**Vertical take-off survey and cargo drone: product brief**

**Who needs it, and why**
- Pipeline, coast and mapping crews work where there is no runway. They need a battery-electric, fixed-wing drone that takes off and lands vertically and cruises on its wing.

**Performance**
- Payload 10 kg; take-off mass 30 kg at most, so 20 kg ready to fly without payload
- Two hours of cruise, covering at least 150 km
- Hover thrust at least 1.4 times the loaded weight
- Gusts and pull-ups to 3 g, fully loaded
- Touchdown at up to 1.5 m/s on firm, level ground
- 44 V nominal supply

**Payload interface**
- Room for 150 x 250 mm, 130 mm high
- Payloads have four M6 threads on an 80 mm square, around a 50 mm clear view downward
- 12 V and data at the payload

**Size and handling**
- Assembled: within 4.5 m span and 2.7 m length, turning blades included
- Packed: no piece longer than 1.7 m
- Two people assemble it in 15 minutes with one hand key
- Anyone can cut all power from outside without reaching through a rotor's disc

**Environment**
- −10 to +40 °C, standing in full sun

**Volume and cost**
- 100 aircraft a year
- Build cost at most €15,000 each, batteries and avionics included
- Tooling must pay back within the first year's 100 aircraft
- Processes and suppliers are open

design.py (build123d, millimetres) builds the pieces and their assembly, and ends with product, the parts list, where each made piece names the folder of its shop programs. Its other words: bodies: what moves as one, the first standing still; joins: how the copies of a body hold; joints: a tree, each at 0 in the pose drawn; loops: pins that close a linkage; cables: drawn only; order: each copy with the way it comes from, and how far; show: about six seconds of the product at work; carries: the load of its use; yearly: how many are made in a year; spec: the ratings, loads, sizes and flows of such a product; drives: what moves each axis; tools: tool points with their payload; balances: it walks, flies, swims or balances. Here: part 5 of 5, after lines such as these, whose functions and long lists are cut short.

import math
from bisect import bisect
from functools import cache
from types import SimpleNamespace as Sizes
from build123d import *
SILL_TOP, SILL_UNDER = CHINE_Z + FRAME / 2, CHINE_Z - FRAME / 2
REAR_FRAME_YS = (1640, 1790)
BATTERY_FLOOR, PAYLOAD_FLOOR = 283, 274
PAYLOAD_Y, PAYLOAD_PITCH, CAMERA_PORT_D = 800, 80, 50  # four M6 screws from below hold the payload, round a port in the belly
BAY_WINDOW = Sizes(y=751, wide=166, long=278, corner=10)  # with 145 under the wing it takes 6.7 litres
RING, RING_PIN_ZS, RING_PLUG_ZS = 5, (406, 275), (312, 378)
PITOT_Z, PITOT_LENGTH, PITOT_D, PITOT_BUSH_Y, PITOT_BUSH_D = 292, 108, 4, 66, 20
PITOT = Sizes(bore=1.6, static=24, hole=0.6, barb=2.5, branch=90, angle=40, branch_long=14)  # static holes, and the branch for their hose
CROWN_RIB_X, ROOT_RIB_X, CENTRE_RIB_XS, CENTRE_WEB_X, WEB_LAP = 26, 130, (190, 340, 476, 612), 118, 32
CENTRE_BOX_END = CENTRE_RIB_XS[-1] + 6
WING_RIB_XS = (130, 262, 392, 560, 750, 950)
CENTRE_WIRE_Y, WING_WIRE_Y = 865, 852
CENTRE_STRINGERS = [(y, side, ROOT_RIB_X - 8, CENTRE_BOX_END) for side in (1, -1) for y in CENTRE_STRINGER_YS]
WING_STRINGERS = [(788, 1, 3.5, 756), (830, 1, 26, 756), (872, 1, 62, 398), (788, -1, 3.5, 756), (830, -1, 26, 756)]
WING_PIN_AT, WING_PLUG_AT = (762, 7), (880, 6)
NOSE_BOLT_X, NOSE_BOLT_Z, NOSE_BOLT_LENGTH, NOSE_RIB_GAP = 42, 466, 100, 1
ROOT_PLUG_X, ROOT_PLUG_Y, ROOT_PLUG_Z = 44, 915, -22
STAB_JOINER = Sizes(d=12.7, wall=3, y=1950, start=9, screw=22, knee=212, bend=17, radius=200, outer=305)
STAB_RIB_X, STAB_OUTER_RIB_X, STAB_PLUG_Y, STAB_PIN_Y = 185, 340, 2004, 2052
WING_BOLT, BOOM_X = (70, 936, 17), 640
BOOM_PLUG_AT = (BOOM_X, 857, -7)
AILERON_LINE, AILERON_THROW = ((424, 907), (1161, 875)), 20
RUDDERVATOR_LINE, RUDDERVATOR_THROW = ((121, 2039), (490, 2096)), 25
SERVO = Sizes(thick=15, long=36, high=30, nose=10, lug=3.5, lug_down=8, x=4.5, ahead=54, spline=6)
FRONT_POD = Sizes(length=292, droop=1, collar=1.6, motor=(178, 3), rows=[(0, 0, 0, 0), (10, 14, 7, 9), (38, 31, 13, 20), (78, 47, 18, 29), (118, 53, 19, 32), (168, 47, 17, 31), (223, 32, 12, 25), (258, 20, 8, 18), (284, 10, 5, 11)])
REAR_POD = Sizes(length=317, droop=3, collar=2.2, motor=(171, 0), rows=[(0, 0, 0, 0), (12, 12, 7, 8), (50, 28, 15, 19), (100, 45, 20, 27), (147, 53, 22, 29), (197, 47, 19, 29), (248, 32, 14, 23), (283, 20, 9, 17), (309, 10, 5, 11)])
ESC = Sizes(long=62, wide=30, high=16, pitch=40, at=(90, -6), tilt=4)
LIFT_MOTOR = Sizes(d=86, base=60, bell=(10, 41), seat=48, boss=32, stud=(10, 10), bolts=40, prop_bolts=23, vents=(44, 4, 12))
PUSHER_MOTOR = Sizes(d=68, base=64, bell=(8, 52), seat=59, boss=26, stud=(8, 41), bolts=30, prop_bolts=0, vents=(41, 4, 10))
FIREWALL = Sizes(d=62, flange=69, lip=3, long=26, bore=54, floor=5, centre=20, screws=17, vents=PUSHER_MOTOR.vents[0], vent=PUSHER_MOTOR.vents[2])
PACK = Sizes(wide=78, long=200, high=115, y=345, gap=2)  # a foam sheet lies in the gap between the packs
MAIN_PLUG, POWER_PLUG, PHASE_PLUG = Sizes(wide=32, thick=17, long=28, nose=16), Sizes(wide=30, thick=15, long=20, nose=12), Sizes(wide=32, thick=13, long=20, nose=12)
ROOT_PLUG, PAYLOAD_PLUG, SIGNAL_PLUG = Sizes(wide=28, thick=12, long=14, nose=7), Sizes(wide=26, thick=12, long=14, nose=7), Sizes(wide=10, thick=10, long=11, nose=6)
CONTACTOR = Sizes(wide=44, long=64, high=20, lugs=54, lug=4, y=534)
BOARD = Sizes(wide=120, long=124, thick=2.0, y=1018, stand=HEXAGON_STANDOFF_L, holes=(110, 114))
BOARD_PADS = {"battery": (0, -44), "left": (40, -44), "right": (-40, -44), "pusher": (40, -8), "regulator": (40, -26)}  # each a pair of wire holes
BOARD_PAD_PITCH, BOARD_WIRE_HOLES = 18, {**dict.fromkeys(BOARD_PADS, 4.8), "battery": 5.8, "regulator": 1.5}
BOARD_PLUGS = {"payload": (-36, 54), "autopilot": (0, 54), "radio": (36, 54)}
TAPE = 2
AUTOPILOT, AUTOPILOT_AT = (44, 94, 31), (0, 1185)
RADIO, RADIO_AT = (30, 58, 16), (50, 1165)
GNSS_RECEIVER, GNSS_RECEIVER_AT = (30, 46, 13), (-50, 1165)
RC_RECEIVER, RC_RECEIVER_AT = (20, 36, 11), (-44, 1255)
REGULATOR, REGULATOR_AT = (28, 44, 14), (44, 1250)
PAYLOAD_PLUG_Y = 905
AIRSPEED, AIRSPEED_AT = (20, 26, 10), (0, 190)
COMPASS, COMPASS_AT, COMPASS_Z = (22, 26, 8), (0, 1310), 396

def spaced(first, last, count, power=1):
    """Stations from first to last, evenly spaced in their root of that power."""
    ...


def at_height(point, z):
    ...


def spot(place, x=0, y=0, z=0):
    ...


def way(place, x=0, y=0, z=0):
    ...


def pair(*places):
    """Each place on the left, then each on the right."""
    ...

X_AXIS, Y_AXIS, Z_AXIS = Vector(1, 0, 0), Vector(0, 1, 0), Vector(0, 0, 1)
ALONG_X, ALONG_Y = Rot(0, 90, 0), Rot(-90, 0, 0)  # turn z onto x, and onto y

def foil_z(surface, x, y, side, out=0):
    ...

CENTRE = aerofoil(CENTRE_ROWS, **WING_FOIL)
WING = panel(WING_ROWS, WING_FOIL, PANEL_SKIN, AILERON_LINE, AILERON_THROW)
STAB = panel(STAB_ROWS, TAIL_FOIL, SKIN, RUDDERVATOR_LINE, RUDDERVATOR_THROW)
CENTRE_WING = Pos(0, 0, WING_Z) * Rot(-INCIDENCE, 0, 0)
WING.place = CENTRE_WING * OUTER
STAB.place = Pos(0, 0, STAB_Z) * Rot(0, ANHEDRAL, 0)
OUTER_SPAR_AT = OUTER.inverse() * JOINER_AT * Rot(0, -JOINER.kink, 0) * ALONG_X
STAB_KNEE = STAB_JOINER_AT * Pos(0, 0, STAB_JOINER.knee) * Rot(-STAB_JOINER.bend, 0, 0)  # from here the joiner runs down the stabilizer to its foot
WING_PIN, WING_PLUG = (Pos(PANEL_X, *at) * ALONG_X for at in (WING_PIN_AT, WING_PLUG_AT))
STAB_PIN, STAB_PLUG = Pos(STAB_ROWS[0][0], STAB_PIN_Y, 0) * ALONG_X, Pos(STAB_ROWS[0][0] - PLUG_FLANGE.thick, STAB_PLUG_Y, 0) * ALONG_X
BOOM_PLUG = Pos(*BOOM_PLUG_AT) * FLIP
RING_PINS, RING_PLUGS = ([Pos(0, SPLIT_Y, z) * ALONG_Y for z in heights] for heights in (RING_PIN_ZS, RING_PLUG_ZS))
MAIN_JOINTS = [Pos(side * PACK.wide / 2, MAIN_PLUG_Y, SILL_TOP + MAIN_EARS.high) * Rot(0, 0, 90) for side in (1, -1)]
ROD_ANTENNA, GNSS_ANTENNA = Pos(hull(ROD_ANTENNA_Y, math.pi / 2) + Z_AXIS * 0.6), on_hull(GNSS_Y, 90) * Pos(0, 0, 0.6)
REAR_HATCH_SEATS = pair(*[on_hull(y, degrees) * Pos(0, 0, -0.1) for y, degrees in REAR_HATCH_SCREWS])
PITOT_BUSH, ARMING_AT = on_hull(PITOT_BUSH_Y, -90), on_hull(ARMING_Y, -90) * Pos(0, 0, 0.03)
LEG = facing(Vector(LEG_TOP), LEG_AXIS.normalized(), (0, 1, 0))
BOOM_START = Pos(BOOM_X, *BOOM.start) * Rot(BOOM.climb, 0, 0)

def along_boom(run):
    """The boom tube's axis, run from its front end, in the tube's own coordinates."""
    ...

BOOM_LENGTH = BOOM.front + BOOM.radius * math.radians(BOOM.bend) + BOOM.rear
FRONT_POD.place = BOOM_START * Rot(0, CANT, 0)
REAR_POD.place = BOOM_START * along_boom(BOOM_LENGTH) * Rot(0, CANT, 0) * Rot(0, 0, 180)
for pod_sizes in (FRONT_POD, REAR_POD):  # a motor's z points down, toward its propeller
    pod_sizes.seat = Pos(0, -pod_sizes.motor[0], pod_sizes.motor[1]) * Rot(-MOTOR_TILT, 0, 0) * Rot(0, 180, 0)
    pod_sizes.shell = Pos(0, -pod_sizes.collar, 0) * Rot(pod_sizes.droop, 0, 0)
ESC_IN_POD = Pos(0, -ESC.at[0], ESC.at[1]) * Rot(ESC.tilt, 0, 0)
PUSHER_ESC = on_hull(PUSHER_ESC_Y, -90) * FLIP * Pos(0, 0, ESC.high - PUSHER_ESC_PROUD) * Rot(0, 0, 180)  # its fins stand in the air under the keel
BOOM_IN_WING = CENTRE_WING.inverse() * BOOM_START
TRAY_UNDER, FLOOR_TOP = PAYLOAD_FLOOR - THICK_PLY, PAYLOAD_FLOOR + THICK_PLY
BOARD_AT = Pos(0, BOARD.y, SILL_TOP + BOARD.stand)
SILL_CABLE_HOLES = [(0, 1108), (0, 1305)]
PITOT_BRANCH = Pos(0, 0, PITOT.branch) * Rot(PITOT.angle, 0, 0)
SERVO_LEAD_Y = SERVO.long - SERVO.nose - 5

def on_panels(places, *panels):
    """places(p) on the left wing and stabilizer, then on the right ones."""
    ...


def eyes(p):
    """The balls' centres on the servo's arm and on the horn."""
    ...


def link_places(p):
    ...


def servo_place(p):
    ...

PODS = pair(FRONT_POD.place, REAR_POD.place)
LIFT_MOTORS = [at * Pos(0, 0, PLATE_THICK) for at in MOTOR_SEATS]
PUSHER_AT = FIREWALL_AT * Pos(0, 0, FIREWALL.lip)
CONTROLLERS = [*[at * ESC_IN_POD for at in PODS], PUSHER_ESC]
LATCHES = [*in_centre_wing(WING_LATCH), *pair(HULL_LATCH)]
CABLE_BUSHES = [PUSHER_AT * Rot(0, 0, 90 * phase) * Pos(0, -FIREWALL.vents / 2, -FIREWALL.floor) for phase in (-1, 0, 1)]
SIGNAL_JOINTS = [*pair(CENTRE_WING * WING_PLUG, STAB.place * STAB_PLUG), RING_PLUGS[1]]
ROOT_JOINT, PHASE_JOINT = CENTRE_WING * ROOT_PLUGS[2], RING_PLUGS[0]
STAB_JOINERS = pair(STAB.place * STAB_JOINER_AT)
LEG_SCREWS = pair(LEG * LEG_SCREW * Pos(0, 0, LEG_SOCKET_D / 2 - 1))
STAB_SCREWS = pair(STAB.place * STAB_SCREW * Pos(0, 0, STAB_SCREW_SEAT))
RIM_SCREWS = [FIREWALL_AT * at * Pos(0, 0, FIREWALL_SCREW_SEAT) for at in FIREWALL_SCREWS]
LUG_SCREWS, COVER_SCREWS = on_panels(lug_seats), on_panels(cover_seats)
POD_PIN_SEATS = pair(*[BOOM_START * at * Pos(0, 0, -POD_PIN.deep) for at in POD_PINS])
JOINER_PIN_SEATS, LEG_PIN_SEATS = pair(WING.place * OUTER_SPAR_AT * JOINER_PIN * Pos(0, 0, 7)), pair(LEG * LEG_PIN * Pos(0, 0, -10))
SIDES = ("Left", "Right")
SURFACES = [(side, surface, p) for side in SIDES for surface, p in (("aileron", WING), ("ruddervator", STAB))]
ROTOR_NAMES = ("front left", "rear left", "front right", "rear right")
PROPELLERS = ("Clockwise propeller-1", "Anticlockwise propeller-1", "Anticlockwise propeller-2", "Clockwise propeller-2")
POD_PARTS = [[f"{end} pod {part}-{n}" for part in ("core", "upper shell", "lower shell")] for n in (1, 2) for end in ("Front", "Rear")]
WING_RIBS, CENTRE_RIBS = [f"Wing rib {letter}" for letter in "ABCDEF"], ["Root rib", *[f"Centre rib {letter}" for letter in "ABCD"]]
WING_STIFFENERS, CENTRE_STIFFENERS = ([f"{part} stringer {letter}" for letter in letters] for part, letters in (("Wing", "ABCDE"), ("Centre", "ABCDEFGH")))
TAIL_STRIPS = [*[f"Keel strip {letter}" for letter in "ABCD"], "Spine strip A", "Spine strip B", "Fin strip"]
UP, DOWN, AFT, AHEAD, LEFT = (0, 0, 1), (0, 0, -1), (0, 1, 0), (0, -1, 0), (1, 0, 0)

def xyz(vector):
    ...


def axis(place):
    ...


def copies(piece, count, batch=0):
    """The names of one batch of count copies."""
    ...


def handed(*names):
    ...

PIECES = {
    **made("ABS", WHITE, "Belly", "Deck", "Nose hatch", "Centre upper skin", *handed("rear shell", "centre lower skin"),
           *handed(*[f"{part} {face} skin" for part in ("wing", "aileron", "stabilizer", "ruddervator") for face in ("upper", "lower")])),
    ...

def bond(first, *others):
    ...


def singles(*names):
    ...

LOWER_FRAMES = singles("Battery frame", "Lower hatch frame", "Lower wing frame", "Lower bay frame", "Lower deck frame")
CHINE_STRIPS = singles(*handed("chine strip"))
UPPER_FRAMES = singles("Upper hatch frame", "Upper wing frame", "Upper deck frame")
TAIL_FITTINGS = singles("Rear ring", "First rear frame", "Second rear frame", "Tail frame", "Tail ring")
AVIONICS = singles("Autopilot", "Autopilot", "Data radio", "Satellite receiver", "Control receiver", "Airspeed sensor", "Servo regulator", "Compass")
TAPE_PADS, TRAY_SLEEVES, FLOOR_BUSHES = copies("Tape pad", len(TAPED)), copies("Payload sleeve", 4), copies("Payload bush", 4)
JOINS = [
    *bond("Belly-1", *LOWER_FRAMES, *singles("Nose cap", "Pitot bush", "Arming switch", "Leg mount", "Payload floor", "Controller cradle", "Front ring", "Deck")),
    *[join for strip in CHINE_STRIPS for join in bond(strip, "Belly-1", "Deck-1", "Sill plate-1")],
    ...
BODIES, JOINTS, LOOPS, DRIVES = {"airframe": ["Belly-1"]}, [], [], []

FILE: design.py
for k, side in enumerate(SIDES):
    n = k + 1
    centre_ribs = [f"{name}-{n}" for name in CENTRE_RIBS]
    wing_ribs = [f"{side} panel rib-1"] + [f"{name}-{n}" for name in WING_RIBS]
    stab_ribs = [f"Stabilizer root rib-{n}", f"Stabilizer rib-{n}", f"Stabilizer outer rib-{n}"]
    centre_strips = singles(f"{side} inner nose strip", f"{side} outer nose strip")
    JOINS += [*bond(f"{side} leg-1", f"Leg core-{n}", f"Leg pin-{n}"), *bond(f"{side} rear shell-1", *TAIL_FITTINGS, *singles(*TAIL_STRIPS), f"{side} tail root-1"),
              *bond(f"{side} tail root-1", "Tail frame-1", f"Signal socket-{2 * n}"),
              *bond("Centre spar-1", f"Crown rib-{n}", f"{side} boom rib-1"), *bond(f"Crown rib-{n}", "Centre upper skin-1", "Nose rib-1", "Rear beam-1"),
              *bond("Centre upper skin-1", *centre_ribs, *centre_strips, f"Centre web-{n}"), *bond(f"{side} centre lower skin-1", "Centre upper skin-1", *centre_ribs, *centre_strips, f"Centre web-{n}"),
              *bond(f"Centre web-{n}", *centre_ribs, "Rear beam-1"), *bond(f"{side} boom rib-1", f"Front boom post-{n}", f"Rear boom post-{n}", f"Power socket-{n + 2}", f"Signal socket-{2 * n - 1}"),
              *bond(f"Wing joiner-{n}", wing_ribs[0], f"Spar bush-{n}"), *bond(f"Outer spar-{n}", f"Spar bush-{n}"), *bond(f"Wing rear web-{n}", *wing_ribs[1:]),
              *bond(f"{side} panel rib-1", f"Locating pin-{n}", f"Joiner pin-{n}", f"Signal plug-{2 * n - 1}"), *bond(f"{side} wing upper skin-1", f"{side} wing lower skin-1"),
              *bond(stab_ribs[0], f"Stabilizer joiner-{n}", f"Stabilizer pin-{n}", f"Signal plug-{2 * n}"), *bond(f"{side} tail foot-1", f"Tail pad-{n}"),
              *bond(f"{side} stabilizer upper skin-1", f"{side} stabilizer lower skin-1"), *bond(f"Stabilizer rear web-{n}", *stab_ribs[1:]),
              *bond(f"Boom tube-{n}", f"{side} saddle-1", f"Front pod core-{n}", f"Rear pod core-{n}"), *bond(f"{side} saddle-1", f"Power plug-{n + 2}"),
              *[[nut, f"Boom tube-{n}", "crimp"] for nut in copies("Rivet nut", 2, k)]]
    for name, (_, face, *_) in zip(CENTRE_STIFFENERS, CENTRE_STRINGERS):
        JOINS += bond(f"{name}-{n}", "Centre upper skin-1" if face > 0 else f"{side} centre lower skin-1", *centre_ribs)
    for name, (_, face, first, last) in zip(WING_STIFFENERS, WING_STRINGERS):
        JOINS += bond(f"{name}-{n}", f"{side} wing {'upper' if face > 0 else 'lower'} skin-1", *[rib for rib, x in zip(wing_ribs[1:], WING_RIB_XS) if first < x < last])
    for face in ("upper", "lower"):
        JOINS += [*bond(f"{side} wing {face} skin-1", *wing_ribs, f"{side} wing nose strip-1", f"Wing rear web-{n}", f"{side} wing tip-1", f"{side} aileron servo frame-1"),
                  *bond(f"{side} stabilizer {face} skin-1", *stab_ribs, f"Stabilizer nose strip-{n}", f"Stabilizer rear web-{n}", f"{side} tail foot-1", f"{side} ruddervator servo frame-1")]

for k, (name, place) in enumerate(zip(ROTOR_NAMES, LIFT_MOTORS)):
    BODIES[f"{name} propeller"] = [f"Lift motor bell-{k + 1}", PROPELLERS[k], f"Propeller clamp-{k + 1}", *copies("Propeller screw", 4, k)]
    JOINS += [*bond(*POD_PARTS[k], f"Pod pin-{k + 1}", *copies("Motor sleeve", 4, k)), *bond(*POD_PARTS[k][1:])]
    JOINTS.append({"name": f"{name} rotor", "type": "hinge", "on": "airframe", "moves": f"{name} propeller", "at": xyz(spot(place, z=20)), "axis": axis(place)})
    DRIVES.append({"joint": f"{name} rotor", "by": [f"Lift motor stator-{k + 1}", f"Lift motor bell-{k + 1}"], "rated": 3, "peak": 6, "speed": 5000 * 6})

BODIES["pusher propeller"] = singles("Pusher motor bell", "Pusher propeller", "Propeller washer", "Propeller nut")
JOINTS.append({"name": "pusher", "type": "hinge", "on": "airframe", "moves": "pusher propeller", "at": xyz(spot(PUSHER_AT, z=25)), "axis": axis(PUSHER_AT)})
DRIVES.append({"joint": "pusher", "by": singles("Pusher motor stator", "Pusher motor bell"), "rated": 2.5, "peak": 4, "speed": 7000 * 6})

HINGES, SERVOS, EYES = on_panels(lambda p: [p.hinge * Pos(p.length / 2, 0, 0) * ALONG_X]), on_panels(lambda p: [servo_place(p)]), on_panels(eyes)
for k, (side, surface, p) in enumerate(SURFACES):
    name, n, part = f"{side.lower()} {surface}", k // 2 + 1, surface.capitalize()
    skins, (near, far) = [f"{side} {surface} {face} skin-1" for face in ("upper", "lower")], (2 * k + 1, 2 * k + 2)
    inside = [f"{part} spar-{n}", f"{part} rib-{n}", f"{side} {surface} horn block-1", f"{part} horn-{n}"]
    BODIES[f"{name} surface"] = [*skins, *inside, f"Link ball-{far}", f"Link screw-{far}"]
    BODIES[f"{name} arm"] = [f"Servo output-{k + 1}", f"Link ball-{near}", f"Link screw-{near}"]
    BODIES[f"{name} pushrod"] = [f"Pushrod-{k + 1}", *copies("Link socket", 2, k), *copies("Pushrod nut", 2, k)]
    JOINS += [*bond(skins[0], skins[1], *inside), *bond(skins[1], *inside[:3]), *bond(inside[0], *inside[1:]), *bond(*inside[2:]),
              *bond(f"{part} hinge-{n}", skins[0], f"{side} {'wing' if p is WING else 'stabilizer'} upper skin-1")]
    along = axis(HINGES[k])
    JOINTS += [{"name": name, "type": "hinge", "on": "airframe", "moves": f"{name} surface", "at": xyz(HINGES[k].position), "axis": along, "range": [-p.throw, p.throw], "flexes": f"{part} hinge-{n}"},
               {"name": f"{name} servo", "type": "hinge", "on": "airframe", "moves": f"{name} arm", "at": xyz(SERVOS[k].position), "axis": along},
               {"name": f"{name} link", "type": "hinge", "on": f"{name} arm", "moves": f"{name} pushrod", "at": xyz(EYES[near - 1].position), "axis": along}]
    LOOPS.append({"between": [f"{name} pushrod", f"{name} surface"], "at": xyz(EYES[far - 1].position), "axis": along})
    DRIVES.append({"joint": name, "by": [f"Servo case-{k + 1}", f"Servo output-{k + 1}"], "rated": 1, "peak": 2, "speed": 400})


def put(names, direction=None, travel=60, **words):
    step = {"put": [names] if isinstance(names, str) else list(names), **words}
    return {**step, "from": xyz(direction), "travel": travel} if direction is not None else step


def driven(names, places, travel=25):
    """Screws and plugs that each come along their own axis."""
    return [put(name, axis(place), travel) for name, place in zip(names, places)]


def group(name, *steps):
    return {"group": name, "steps": list(steps)}


def motor(kind, k):
    return [*[f"{kind} motor {part}-{k + 1}" for part in ("base", "stator", "bell")], *copies(f"{kind} motor bearing", 2, k)]


def stringer_steps(names, rows, n, up):
    return [put(f"{name}-{n}", up * face, 20) for name, (_, face, *_) in zip(names, rows)]


def panel_steps(k):
    """Builds one outer wing or stabilizer upside down in its upper skin."""
    side, surface, p = SURFACES[k]
    n, part, kind = k // 2 + 1, surface.capitalize(), "wing" if p is WING else "stabilizer"
    name, place = f"{side.lower()} {kind}", pair(p.place)[n - 1]
    under, out = way(place, z=-1), way(place, x=3 - 2 * n)
    bay_under, along = way(on_panels(lambda p: [p.bay])[k], z=-1), axis(EYES[2 * k])
    if p is WING:
        spar = axis(pair(WING.place * OUTER_SPAR_AT)[n - 1])
        plug = axis(SIGNAL_JOINTS[k])
        skeleton = [put(f"Wing joiner-{n}"), put(f"{side} panel rib-1", spar, 300), put(f"Joiner pin-{n}", axis(JOINER_PIN_SEATS[n - 1]), 20), put(f"Locating pin-{n}", -Vector(plug)), put(f"Signal plug-{k + 1}", -Vector(plug)),
                    put(f"Spar bush-{n}", spar, 140), put(f"Outer spar-{n}", spar, 140),
                    *[put(f"{rib}-{n}", spar, 900) for rib in WING_RIBS], put(f"Wing rear web-{n}", AFT), *stringer_steps(WING_STIFFENERS, WING_STRINGERS, n, -under)]
    else:
        spar = axis(pair(STAB.place * STAB_KNEE)[n - 1])
        skeleton = [put(f"Stabilizer joiner-{n}"), put(f"Stabilizer rib-{n}", -out, 180), put(f"Stabilizer root rib-{n}", -out, 100), put([f"Stabilizer pin-{n}", f"Signal plug-{k + 1}"], -out),
                    put(f"Stabilizer outer rib-{n}", spar, 200), put(f"{side} tail foot-1", spar), put(f"Tail pad-{n}", DOWN)]
    links = [f"Link {piece}-{2 * k + end}" for end in (1, 2) for piece in ("socket", "ball")]
    return group(name, put(f"{side} {kind} upper skin-1"), put(f"{part} hinge-{n}", under), put(f"{side} {surface} upper skin-1", -under), put(f"{side} wing nose strip-1" if p is WING else f"Stabilizer nose strip-{n}", under),
                 group(f"{name} skeleton", *skeleton), put(f"@{name} skeleton", under), put(f"{side} wing tip-1" if p is WING else f"Stabilizer rear web-{n}", under), put(f"{side} {surface} servo frame-1", under),
                 group(f"{name} horn", put(f"{side} {surface} horn block-1"), put(f"{part} horn-{n}", -Vector(along), 10)),
                 put(f"{part} spar-{n}", under), put(f"{part} rib-{n}", under), put(f"@{name} horn", under), put(f"{side} {surface} lower skin-1", under),
                 put([f"Servo case-{k + 1}", f"Servo output-{k + 1}"], bay_under), *driven(copies("Servo screw", 2, k), LUG_SCREWS[2 * k:]),
                 put(f"{side} {kind} lower skin-1", under, 90), put(f"{side} {surface} servo cover-1", bay_under), *driven(copies("Cover screw", 2, k), COVER_SCREWS[2 * k:]),
                 group(f"{name} pushrod", put(f"Pushrod-{k + 1}"), *[put(parts, way(on_panels(link_places)[2 * k + end], y=-1), 20) for end in (0, 1) for parts in (f"Pushrod nut-{2 * k + end + 1}", links[2 * end:2 * end + 2])]),
                 put(f"@{name} pushrod", along, 12), put(copies("Link screw", 2, k), along, 15))


def boom_steps(k):
    side, steps = SIDES[k], []
    for i in (2 * k, 2 * k + 1):
        down, (core, upper, lower), shell_up = axis(LIFT_MOTORS[i]), POD_PARTS[i], way(PODS[i] * (FRONT_POD, REAR_POD)[i % 2].shell, z=1)
        steps += [put(core, way(PODS[i], y=-1), 70), put(f"Pod pin-{i + 1}", axis(POD_PIN_SEATS[i]), 15), put(copies("Motor sleeve", 4, i), -Vector(down), 30),
                  put(upper, shell_up), put(lower, -shell_up), put(f"Motor plate-{i + 1}", down), put(motor("Lift", i), down), put(copies("Lift motor screw", 4, i), -Vector(down), 30),
                  put(f"Speed controller-{i + 1}", way(CONTROLLERS[i], z=-1)), put(copies("Controller screw", 2, i), way(CONTROLLERS[i], z=-1), 30)]
    return group(f"{side.lower()} boom", put(f"Boom tube-{k + 1}"), put(copies("Rivet nut", 2, k), WING_UP), put(f"{side} saddle-1", WING_UP), put(f"Power plug-{k + 3}", WING_UP), *steps)


def centre_skeleton_steps(k):
    out, n = (1 - 2 * k, 0, 0), k + 1
    return [*[put(f"{rib}-{n}", out, 700) for rib in ("Crown rib", *CENTRE_RIBS)], put(f"{SIDES[k]} boom rib-1", out), put(f"Signal socket-{2 * n - 1}", out),
            put([f"Power socket-{n + 2}", f"Front boom post-{n}", f"Rear boom post-{n}"], -WING_UP),
            put(f"Centre web-{n}", way(CENTRE_WING, y=1)), *stringer_steps(CENTRE_STIFFENERS, CENTRE_STRINGERS, n, WING_UP)]


WING_UP = way(CENTRE_WING, z=1)
ORDER = [
    put("Belly-1"), put("Nose cap-1", UP), put("Pitot bush-1", axis(PITOT_BUSH)), put("Pitot tube-1", AFT, 90), put("Arming switch-1", axis(ARMING_AT)), put(LOWER_FRAMES, UP, 130), put("Leg mount-1", UP, 130),
    put("Controller cradle-1", UP), put("Speed controller-5", way(PUSHER_ESC, z=-1)), put(copies("Controller screw", 2, 4), way(PUSHER_ESC, z=-1), 30),
    group("payload floor", put("Payload floor-1"), put(FLOOR_BUSHES, UP), put("Payload socket-1", DOWN)), put("@payload floor", UP, 100), put("Battery tray-1", UP, 100),
    *[step for k, side in enumerate(SIDES) for step in (
        group(f"{side.lower()} leg", put(f"{side} leg-1"), put(f"Leg core-{k + 1}", axis(pair(LEG)[k]), 300), put(f"Leg pin-{k + 1}", axis(LEG_PIN_SEATS[k]), 35), put(f"Foot-{k + 1}", DOWN), put(f"Foot screw-{k + 1}", DOWN)),
        put(f"@{side.lower()} leg", way(pair(LEG)[k], z=-1), 80), put(f"Leg screw-{k + 1}", axis(LEG_SCREWS[k]), 24))],
    group("sill", put("Sill plate-1"), put("Front ring-1", AFT), put(["Phase socket-1", "Signal socket-5"], AFT), put([*copies("Standoff", 4), "Magnet-1", *copies("Main socket", 2), *TAPE_PADS], UP),
          put([*copies("Standoff screw", 4), *copies("Socket screw", 4), "Contactor-1"], DOWN), put(copies("Contactor screw", 2), UP), put(CHINE_STRIPS[0], LEFT), put(CHINE_STRIPS[1], (-1, 0, 0))),
    put("@sill", UP, 120), put(UPPER_FRAMES, UP), put([*copies("Hatch latch", 2), *copies("Hatch bolt", 2)], AHEAD),
    group("wing beam", put("Wing beam-1"), put(["Hardpoint-3", "Hardpoint-4"], path=[xyz(-14 * WING_UP), xyz(way(CENTRE_WING, y=30))]), put(["Power socket-1", "Power socket-2", "Root socket-1"], WING_UP)), put("@wing beam", UP),
    put("Power board-1", UP), put(copies("Board screw", 4), UP), put(AVIONICS[1:], UP),
    group("deck", put("Deck-1"), put("Rear hatch frame-1", DOWN)), put("@deck", UP, 160),
    group("rear fuselage", put("Right rear shell-1"),
          put(TAIL_FITTINGS, LEFT, 100), put(singles(*TAIL_STRIPS), LEFT), put("Left rear shell-1", LEFT, 100),
          put(["Locating pin-3", "Locating pin-4", "Phase plug-1", "Signal plug-5"], AHEAD),
          *[step for k, side in enumerate(SIDES) for step in (put(f"{side} tail root-1", axis(STAB_JOINERS[k])), put(f"Signal socket-{2 * k + 2}", axis(STAB_JOINERS[k])))],
          group("pusher", put("Firewall-1"), put(copies("Cable bush", 3), AHEAD), put(motor("Pusher", 0), AFT), put(copies("Pusher motor screw", 4), AHEAD)), put("@pusher", AFT), *driven(copies("Firewall screw", 4), RIM_SCREWS)),
    put("@rear fuselage", AFT),
    *[step for k in (1, 3) for step in (panel_steps(k), put(f"@{SURFACES[k][0].lower()} stabilizer", axis(STAB_JOINERS[k // 2]), 100))], *driven(copies("Stabilizer screw", 2), STAB_SCREWS),
    group("centre wing", put("Centre upper skin-1"),
          put("Antenna boss-1", -WING_UP), *[put(singles(*handed(f"{part} nose strip")), -WING_UP) for part in ("inner", "outer")],
          group("centre skeleton", put("Centre spar-1"), put("Spar block-1", LEFT, 700), *centre_skeleton_steps(0), *centre_skeleton_steps(1)), put("@centre skeleton", -WING_UP),
          group("rear beam", put("Rear beam-1"), put(copies("Wing post", 2), WING_UP), put(["Power plug-1", "Power plug-2", "Root plug-1"], -WING_UP)), put("@rear beam", -WING_UP),
          group("nose rib", put("Nose rib-1"), put(["Hardpoint-1", "Hardpoint-2"], AFT)), put("@nose rib", DOWN),
          put(singles(*handed("centre lower skin")), -WING_UP), *driven(copies("Antenna socket", 2), (ROD_ANTENNA, GNSS_ANTENNA))),
    put("@centre wing", WING_UP), put(["Thumb bolt-1", "Thumb bolt-4"], WING_UP), put(copies("Bolt guide", 2), AHEAD, 90), put(copies("Nose bolt", 2), AHEAD, NOSE_BOLT_LENGTH + 5),
    *[step for k, side in enumerate(SIDES) for step in (boom_steps(k), put(f"@{side.lower()} boom", -WING_UP), put([f"Thumb bolt-{3 * k + 2}", f"Thumb bolt-{3 * k + 3}"], WING_UP),
                                                       panel_steps(2 * k), put(f"@{side.lower()} wing", (1 - 2 * k, 0, 0), 270))],
    *[step for k, at in enumerate(LATCHES) for step in (put([*copies("Insert", 2, k), *copies("Insert", 2, k + 4)], axis(at)), put(f"Latch keeper-{k + 1}", axis(at)), put(copies("Keeper screw", 2, k), axis(at)),
                                                       put([f"Latch pan-{k + 1}", f"Latch lever-{k + 1}"], axis(at)), put(copies("Latch screw", 2, k), axis(at)))],
    *driven(singles("Rod antenna", "Satellite antenna"), (ROD_ANTENNA, GNSS_ANTENNA)),
    *[step for k, at in enumerate(LIFT_MOTORS) for step in (put(PROPELLERS[k], axis(at), 30), put(f"Propeller clamp-{k + 1}", axis(at)), put(copies("Propeller screw", 4, k), axis(at)))],
    put("Pusher propeller-1", AFT), put("Propeller washer-1", AFT), put("Propeller nut-1", AFT),
    group("payload hatch", put("Payload hatch-1"), put(singles("Camera glass", "Payload plug"), UP)),
    group("payload tray", put("Payload tray-1"), put(TRAY_SLEEVES, DOWN), put(copies("Tray washer", 4), DOWN), put(copies("Tray bolt", 4), DOWN), put("@payload hatch", DOWN)), put("@payload tray", DOWN),
    put("Rear hatch-1", UP), *driven(copies("Hatch screw", 4), REAR_HATCH_SEATS),
    put("Battery pack-1", UP, 220), put("Pack pad-1", (-1, 0, 0), 10), put("Battery pack-2", UP, 220), put(copies("Battery strap", 2), in_place="threaded"), put(copies("Main plug", 2), UP, 25),
    group("nose hatch", put("Nose hatch-1"), put(singles("Hatch former", "Magnet plate"), DOWN, 150), put("Magnet-2", DOWN)),
    put("@nose hatch", UP, 160, aside={bolt: [0, 8, 0] for bolt in copies("Hatch bolt", 2)}),
]


def lead(d, finish, *corners):
    """A cable along straight runs, with its corners rounded."""
    corners = [Vector(corner) for corner in corners]
    runs = [b - a for a, b in zip(corners, corners[1:])]
    room = [run.length * (0.95 if k in (0, len(runs) - 1) else 0.48) for k, run in enumerate(runs)]
    through = [(corners[0], runs[0])]
    for k, corner in enumerate(corners[1:-1]):
        reach = min(room[k], room[k + 1], 5 * d)
        through += [(corner - runs[k].normalized() * reach, runs[k]), (corner + runs[k + 1].normalized() * reach, runs[k + 1])]
    return {"d": d, "finish": finish, "through": [["airframe", xyz(point), xyz(run.normalized())] for point, run in (*through, (corners[-1], runs[-1]))]}


def both_sides(d, finish, *corners):
    return [lead(d, finish, *corners), lead(d, finish, *[(-point.X, point.Y, point.Z) for point in map(Vector, corners)])]


def cores(count, across, *corners, leads=lambda *words: [lead(*words)]):
    """Ground, supply and, if there are three, signal, side by side."""
    return [cable for k, colour in enumerate(CORE_COLOURS[:count], -1) for cable in leads(CORE_D, colour, *[Vector(corner) + across * k * CORE_D for corner in corners])]


def in_wing(*points):
    return [spot(CENTRE_WING, *point) for point in points]


def pad(name, pole, z=BOARD_AT.position.Z):
    """The heavy leads are soldered in from under the board."""
    x, y = BOARD_PADS[name]
    return Vector(x + pole * BOARD_PAD_PITCH / 2, BOARD.y + y, z)


def header(name):
    return Vector(BOARD_PLUGS[name][0], BOARD.y + BOARD_PLUGS[name][1], BOARD_TOP)


def unit_end(at, size, end, across=0, floor=SILL_TOP + TAPE):
    """A point on the socket in a boxed unit's front (-1) or rear (1) end."""
    return Vector(at[0] + across, at[1] + end * (size[1] / 2 - 0.75), floor + min(size[2], 16) / 2)


def pilot(end, across):
    return unit_end(AUTOPILOT_AT, AUTOPILOT, end, across)


def contactor(across):
    """A point on its left end."""
    return Vector(CONTACTOR.long / 2 - 0.75, CONTACTOR.y + across, SILL_UNDER - CONTACTOR.high / 2)


def payload(across):
    return Vector(across, PAYLOAD_PLUG_Y + PAYLOAD_PLUG.thick / 2, FLOOR_TOP + 3)


def through_centre_wing(aft, up=0):
    return [(x, CENTRE_WIRE_Y + aft, up + (foil_z(CENTRE, x, CENTRE_WIRE_Y + 14, 1) + foil_z(CENTRE, x, CENTRE_WIRE_Y, -1)) / 2) for x in (ROOT_RIB_X, *CENTRE_RIB_XS[:-1])]


def through_boom(pod, across, sag):
    """From the plug under the wing to one pod's speed controller."""
    plug = (BOOM_IN_WING.inverse() * BOOM_PLUG).position.Y
    aft = 1 if pod is REAR_POD else -1
    start = spot(CENTRE_WING * BOOM_PLUG, across, -aft * 5, POWER_PLUG.long)
    runs = spaced(plug + aft * 70, BOOM_LENGTH - 90 if aft > 0 else 90, 4)
    return [start, spot(BOOM_START * along_boom(plug + aft * 18), across, 0, -sag), *[spot(BOOM_START * along_boom(run), across, 0, -sag) for run in runs],
            spot(pod.place, -aft * across, 20, -2), spot(pod.place, -aft * across, -35, 2), spot(pod.place * ESC_IN_POD, -aft * across, ESC.long / 2 - 3, 0)]


BOARD_TOP, PACK_TOP = SILL_TOP + BOARD.stand + BOARD.thick, BATTERY_FLOOR + PACK.high
RED_LEAD, BLACK_LEAD, SIGNAL, COAX = "red silicone", "black silicone", "grey plastic", "#b08d57 plastic"
POLES = ((1, RED_LEAD), (-1, BLACK_LEAD))
MAIN_D, BOOM_D, PUSHER_D, LIFT_D = 8, 6.5, 5.5, 4.5  # silicone leads of 6, 8, 10 and 12 AWG
CORE_D, CORE_COLOURS = 1.2, ("black plastic", "red plastic", "white plastic")
ROOT_UNDER, ROOT_OVER = ROOT_PLUG_Z - POWER_PLUG.long, ROOT_PLUG_Z + POWER_PLUG.long
SIGNAL_UNDER, SIGNAL_OVER = ROOT_PLUG_Z - ROOT_PLUG.long, ROOT_PLUG_Z + ROOT_PLUG.long
AVIONICS_HOLE_Y, MAIN_RUN_X = SILL_CABLE_HOLES[0][1], BAY_WINDOW.wide / 2 + 8
BOOM_SOCKET_X, BOOM_SOCKET_Z = BOOM_X - POWER_PLUG.thick / 2, BOOM_PLUG_AT[2] + POWER_PLUG.long - 4
LEFT_PLUS, LEFT_MINUS, RIGHT_PLUS, RIGHT_MINUS = (spot(at, 0, pole * MAIN_PLUG.wide / 4, -MAIN_PLUG.long) for at in MAIN_JOINTS for pole in (1, -1))
TOTAL_BARB, STATIC_BARB = (Pos(0, 0, PITOT_Z) * ALONG_Y * at for at in (Pos(0, 0, PITOT_LENGTH), PITOT_BRANCH * Pos(0, 0, PITOT.branch_long)))
CONTACTOR_IN = Vector(-16, CONTACTOR.y - 10, SILL_UNDER - CONTACTOR.high)
CABLES = [
    lead(MAIN_D, BLACK_LEAD, RIGHT_MINUS, at_height(RIGHT_MINUS, 295), at_height(LEFT_PLUS, 295), LEFT_PLUS),  # the packs in series
    lead(MAIN_D, RED_LEAD, RIGHT_PLUS, at_height(RIGHT_PLUS, 292), at_height(CONTACTOR_IN, 292), CONTACTOR_IN),
    lead(MAIN_D, RED_LEAD, contactor(8), (MAIN_RUN_X - 6, CONTACTOR.y + 8, 330), (MAIN_RUN_X, 610, 308), (MAIN_RUN_X, 922, 308), pad("battery", 1, 308), pad("battery", 1)),
    lead(MAIN_D, BLACK_LEAD, LEFT_MINUS, at_height(LEFT_MINUS, 292), (MAIN_RUN_X, 512, 298), (MAIN_RUN_X, 926, 298), pad("battery", -1, 298) + Y_AXIS * 3, pad("battery", -1)),
    *cores(2, Z_AXIS, spot(ARMING_AT, z=-18), spot(ARMING_AT, z=-34), (30, 152, 330), (30, 156, 356), (60, 205, 352), (88, 236, 352), (100, 480, 352), (84, 516, 352), (56, 522, 334), contactor(-12)),
    # The hoses are stretched over their barbs
    *[lead(4, "clear", barb.position, spot(barb, z=20), (x, 152, SILL_TOP + 7), unit_end(AIRSPEED_AT, AIRSPEED, -1, x)) for barb, x in ((TOTAL_BARB, -3), (STATIC_BARB, 3))]]
for pole, colour in POLES:
    for at in MAIN_JOINTS:
        plug = spot(at, 0, pole * MAIN_PLUG.wide / 4, MAIN_PLUG.long)
        CABLES.append(lead(MAIN_D, colour, (plug.X, 417, PACK_TOP), (plug.X, 417, PACK_TOP + 26), at_height(plug, PACK_TOP + 26), plug))
    supply = spot(PUSHER_ESC, 4 * pole, 3 - ESC.long / 2, 0)
    CABLES.append(lead(PUSHER_D, colour, pad("pusher", pole), pad("pusher", pole, 322), at_height(supply, 285), supply))
    feed, output, rail = pad("regulator", pole, BOARD_TOP), unit_end(REGULATOR_AT, REGULATOR, 1, 2 * pole), pilot(1, 9 - 1.3 * pole)
    CABLES += [lead(2.5, colour, feed, at_height(feed, 394), (42 + 2 * pole, 1110, 394), (44 + 2 * pole, 1200, 380), (44 + 2 * pole, 1213, output.Z), unit_end(REGULATOR_AT, REGULATOR, -1, 2 * pole)),
               lead(2.5, colour, output, (output.X, 1286 + 1.3 * pole, output.Z), (rail.X, 1286 + 1.3 * pole, rail.Z), rail)]
    for side, name in ((1, "left"), (-1, "right")):
        end = spot(CENTRE_WING, side * ROOT_PLUG_X, ROOT_PLUG_Y + 7 * pole, ROOT_UNDER)
        CABLES.append(lead(BOOM_D, colour, pad(name, pole), pad(name, pole, 321), Vector(end.X, 901 + 5 * pole, 321), end))
    CABLES += both_sides(BOOM_D, colour, *in_wing((ROOT_PLUG_X, ROOT_PLUG_Y + 7 * pole, ROOT_OVER), (ROOT_PLUG_X + 3, ROOT_PLUG_Y + 7 * pole - 2, 19), (96, CENTRE_WIRE_Y + 4 * pole, 14), *through_centre_wing(4 * pole),
                                                  (580, BOOM_PLUG_AT[1] + 3 + 5 * pole, BOOM_SOCKET_Z), (BOOM_SOCKET_X, BOOM_PLUG_AT[1] + 1 + 5 * pole, BOOM_SOCKET_Z)))
    CABLES += [cable for p in (FRONT_POD, REAR_POD) for cable in both_sides(LIFT_D, colour, *through_boom(p, 4.5 * pole, 10))]
for phase, bush in enumerate(CABLE_BUSHES, -1):
    start = spot(PUSHER_ESC, -6.5 * phase, ESC.long / 2 - 3, 0)
    socket, plug = (spot(PHASE_JOINT, 0, 9.5 * phase, side * PHASE_PLUG.long) for side in (-1, 1))
    CABLES += [lead(PUSHER_D, BLACK_LEAD, start, at_height(start, 282), (start.X, 1240, 292 - 4 * phase), socket - Y_AXIS * 30, socket),
               lead(PUSHER_D, BLACK_LEAD, plug, plug + Y_AXIS * 30, (6.5 * phase, 1500, 312), (6.5 * phase, 1900, 322), (6.5 * phase, 2040, 322), spot(bush, z=-40), spot(bush, z=FIREWALL.floor + PUSHER_MOTOR.bell[0] + 2))]
    for p in (FRONT_POD, REAR_POD):
        CABLES += both_sides(LIFT_D, BLACK_LEAD, spot(p.place * ESC_IN_POD, 5 * phase, 2 - ESC.long / 2, 0), spot(p.place * p.seat, -5 * phase, 50, 5), spot(p.place * p.seat, -5 * phase, LIFT_MOTOR.base / 2 - 0.2, 6))

ROOT_SIGNALS = [spot(CENTRE_WING, 0, ROOT_PLUG_Y + aft, SIGNAL_UNDER) for aft in (6, -3, -8)]
THROTTLE, COMPASS_END = spot(PUSHER_ESC, -12.5, ESC.long / 2 - 3, 0), unit_end(COMPASS_AT, COMPASS, -1, floor=COMPASS_Z + TAPE)
CABLES += [
    *[lead(3, SIGNAL, header(name), at_height(header(name), 372), end + Vector(0, -22, 6), end - Y_AXIS * 8, end)
      for name, end in (("autopilot", pilot(-1, -4)), ("radio", unit_end(RADIO_AT, RADIO, -1, -6)))],
    *cores(2, X_AXIS, header("payload"), at_height(header("payload"), 378), (-32, AVIONICS_HOLE_Y, 378), (-32, AVIONICS_HOLE_Y, 288), (-32, 975, 288), payload(-6) + Y_AXIS * 20, payload(-6)),
    *[lead(3, SIGNAL, end, (x, AVIONICS_HOLE_Y, end.Z), (x, AVIONICS_HOLE_Y, 283), (x, 975, 283), socket + Y_AXIS * 22, socket)
      for end, x, socket in ((pilot(-1, -13), -24, payload(-1)), (unit_end(RADIO_AT, RADIO, -1, -10), 28, payload(5)))],
    lead(2, SIGNAL, pilot(-1, -9), (-11, AVIONICS_HOLE_Y, 358), (-11, AVIONICS_HOLE_Y, 300), at_height(THROTTLE, 280), THROTTLE),
    *[lead(d, finish, end, end - Y_AXIS * 18, (x, 1096, 396), (x, 985, 396), (x, 950, 370), at_height(root, 370), root)
      for d, finish, end, x, root in ((2.5, SIGNAL, pilot(-1, 4), 0, ROOT_SIGNALS[0]), (2.5, COAX, unit_end(RADIO_AT, RADIO, -1, 4), 4, ROOT_SIGNALS[1]), (2.5, COAX, unit_end(GNSS_RECEIVER_AT, GNSS_RECEIVER, -1), -4, ROOT_SIGNALS[2]))],
    *both_sides(2, SIGNAL, pilot(-1, 9), pilot(-1, 9) - Y_AXIS * 12, (20, 1100, 402), (ROOT_PLUG_X, 985, 396), (ROOT_PLUG_X - 4, 950, 370), *in_wing((ROOT_PLUG_X - 4, ROOT_PLUG_Y, ROOT_UNDER - 15), (ROOT_PLUG_X - 4, ROOT_PLUG_Y, ROOT_UNDER))),
    *cores(3, Z_AXIS, unit_end(AIRSPEED_AT, AIRSPEED, 1), (0, 222, 353), (-88, 236, 351), (-100, 480, 351), (-100, 780, 351), (-85, 895, 353), (-52, 926, 353), (-52, 942, 353), (-66, 950, 351), (-66, 1098, 351), (-17, 1122, 356), pilot(-1, -17)),
    *[core for across, turn, end in ((16, 29, unit_end(RADIO_AT, RADIO, 1, -9)), (-16, -42, unit_end(GNSS_RECEIVER_AT, GNSS_RECEIVER, 1, 8)))
      for core in cores(3, Z_AXIS, pilot(1, across), pilot(1, across) + Y_AXIS * 12, (turn, pilot(1, 0).Y + 12, 368), (turn, end.Y + 14, 358), end)],
    *cores(3, Z_AXIS, pilot(1, -5), (-5, 1286, 356), (RC_RECEIVER_AT[0], 1286, 356), unit_end(RC_RECEIVER_AT, RC_RECEIVER, 1)),
    lead(2.5, SIGNAL, pilot(1, -10), pilot(1, -10) + Y_AXIS * 20, COMPASS_END - Y_AXIS * 20, COMPASS_END),
    lead(3, SIGNAL, pilot(1, 0), (0, 1270, 358), (0, 1300, RING_PLUG_ZS[1]), spot(RING_PLUGS[1], z=-SIGNAL_PLUG.long)),
    *both_sides(2.5, SIGNAL, spot(RING_PLUGS[1], 3, 0, SIGNAL_PLUG.long), (3, 1400, RING_PLUG_ZS[1]), (8, REAR_FRAME_YS[0], 356), (12, STAB_JOINER.y, 334), spot(STAB.place, 6, STAB_PLUG_Y, 0), spot(STAB.place * STAB_PLUG, z=-SIGNAL_PLUG.long)),
    *cores(3, Y_AXIS, spot(STAB.place * STAB_PLUG, z=SIGNAL_PLUG.long), spot(STAB.place * STAB.bay, -7, SERVO_LEAD_Y), spot(STAB.place * STAB.bay, SERVO.x, SERVO_LEAD_Y), leads=both_sides),
    *both_sides(2.5, SIGNAL, *in_wing((2, ROOT_PLUG_Y + 6, SIGNAL_OVER), (2, ROOT_PLUG_Y + 6, 6), (10, 896, 15), (40, 886, 13), (80, 878, 4), *through_centre_wing(12), (600, *WING_PLUG_AT)), spot(CENTRE_WING * WING_PLUG, z=-SIGNAL_PLUG.long)),
    *cores(3, Y_AXIS, spot(CENTRE_WING * WING_PLUG, z=SIGNAL_PLUG.long), spot(CENTRE_WING * WING_PLUG, z=80),
           *[spot(WING.place, x, WING_WIRE_Y, (foil_z(WING.surface, x, WING_WIRE_Y + 8, 1) + foil_z(WING.surface, x, WING_WIRE_Y, -1)) / 2) for x in WING_RIB_XS[:3]],
           spot(WING.place * WING.bay, -14, SERVO_LEAD_Y), spot(WING.place * WING.bay, SERVO.x, SERVO_LEAD_Y), leads=both_sides),
    *both_sides(2, SIGNAL, *in_wing((ROOT_PLUG_X + 4, ROOT_PLUG_Y, ROOT_OVER), (ROOT_PLUG_X + 7, ROOT_PLUG_Y - 2, 8), (100, CENTRE_WIRE_Y - 10, 8), *through_centre_wing(-10),
                                    (580, BOOM_PLUG_AT[1] - 4, BOOM_SOCKET_Z + 6), (CENTRE_BOX_END, BOOM_PLUG_AT[1] - 2, BOOM_SOCKET_Z + 6), (BOOM_SOCKET_X, BOOM_PLUG_AT[1] + 1, BOOM_SOCKET_Z + 2.5))),
    *[cable for p in (FRONT_POD, REAR_POD) for cable in both_sides(2, SIGNAL, *through_boom(p, 0, 12))],

    *[lead(2.5, COAX, *in_wing((x, ROOT_PLUG_Y + aft, SIGNAL_OVER), (x, ROOT_PLUG_Y + aft, 9), (2 * x, 865, -11), (2 * x, 786, -11), *way_up), spot(at, z=-drop), spot(at, z=-11))
      for x, aft, at, way_up, drop in ((2, -3, ROD_ANTENNA, [], 34), (-2, -8, GNSS_ANTENNA, [(-4, 786, 12)], 19))],
]


def spin(turns):
    return {f"{name} rotor": 360 * turns * hand for name, hand in zip(ROTOR_NAMES, (1, -1, -1, 1))}


def steer(roll, pitch):
    """The right side's hinges point outward too, so equal angles roll and opposite ones pitch."""
    return {"left aileron": roll * AILERON_THROW, "right aileron": roll * AILERON_THROW, "left ruddervator": pitch * RUDDERVATOR_THROW, "right ruddervator": -pitch * RUDDERVATOR_THROW}


product = {
    "name": "Electric VTOL fixed-wing drone",
    "yearly": 100,
    "pieces": PIECES, "bodies": BODIES, "joins": JOINS, "joints": JOINTS, "loops": LOOPS, "drives": DRIVES, "order": ORDER,
    "tools": [{"on": "Payload tray-1", "at": [0, PAYLOAD_Y, PAYLOAD_FLOOR], "payload_kg": 10}],  # bolted on the tray, which goes in from below
    "carries": [{"on": ["Payload tray-1"], "newtons": 100}],
    "balances": True,
    # The autopilot limits the total to 240 A, at which the lift rotors give 520 N: 1.8 times the weight at 30 kg, 1.6 times at 33 kg. Each controller limits its own current, and reports it.
    #   44 V, 2 x 57 A (145 A at full torque, 200 A at the controllers' limit): board -> 8 AWG -> root plugs and boom plugs, 120 A and 220 A peak -> 12 AWG -> a controller in each pod -> lift motor
    #   44 V, 70 A (80 A a phase at full torque): board -> 10 AWG -> controller in the keel, right under it -> three 10 AWG phase leads -> plug at the fuselage split, 100 A -> pusher motor
    #   7.4 V, 12 A: board's 44 V, 5 A fuse -> servo regulator -> autopilot's servo rail -> root and panel plugs -> aileron servos; split and tail root plugs -> ruddervator servos
    #   5 V, 2 A, fused: board -> autopilot (with the current and voltage signals), whose ports feed satellite receiver, control receiver, compass and airspeed sensor
    #   12 V, 2 A twice, each fused: board -> data radio; board -> payload socket, which has a data lead each from autopilot and radio; the payload brings its own lead to the tray's plug
    # Each controller has a throttle and telemetry lead from the autopilot, which arms them only by radio, with everyone clear.
    # The switch under the nose works the contactor, and so cuts the drives and every rail without the autopilot.
    # Coaxial leads join radio and satellite receiver to their antennas; two hoses take total and static pressure from the probe to the airspeed sensor.
    # A grey lead is a sheath of several cores, power pairs and phases are twisted, and ties hold each lead to the frames that it passes
    "cables": CABLES,
    "show": [{"move": spin(4), "seconds": 1.6, "steady": True},
             {"move": {**spin(7), "pusher": 1080, **steer(0, 1)}, "seconds": 1.2, "steady": True},
             {"move": {"pusher": 2160, **steer(1, -1)}, "seconds": 1, "steady": True},
             {"move": {"pusher": 3240, **steer(-1, 0)}, "seconds": 1, "steady": True},
             {"move": {**spin(10), "pusher": 3600, **steer(0, 0)}, "seconds": 1.2, "steady": True}],
    "spec": {"size": [4000, 2263, None], "grams": 20000, "volts": 44, "run_hours": 2},
}
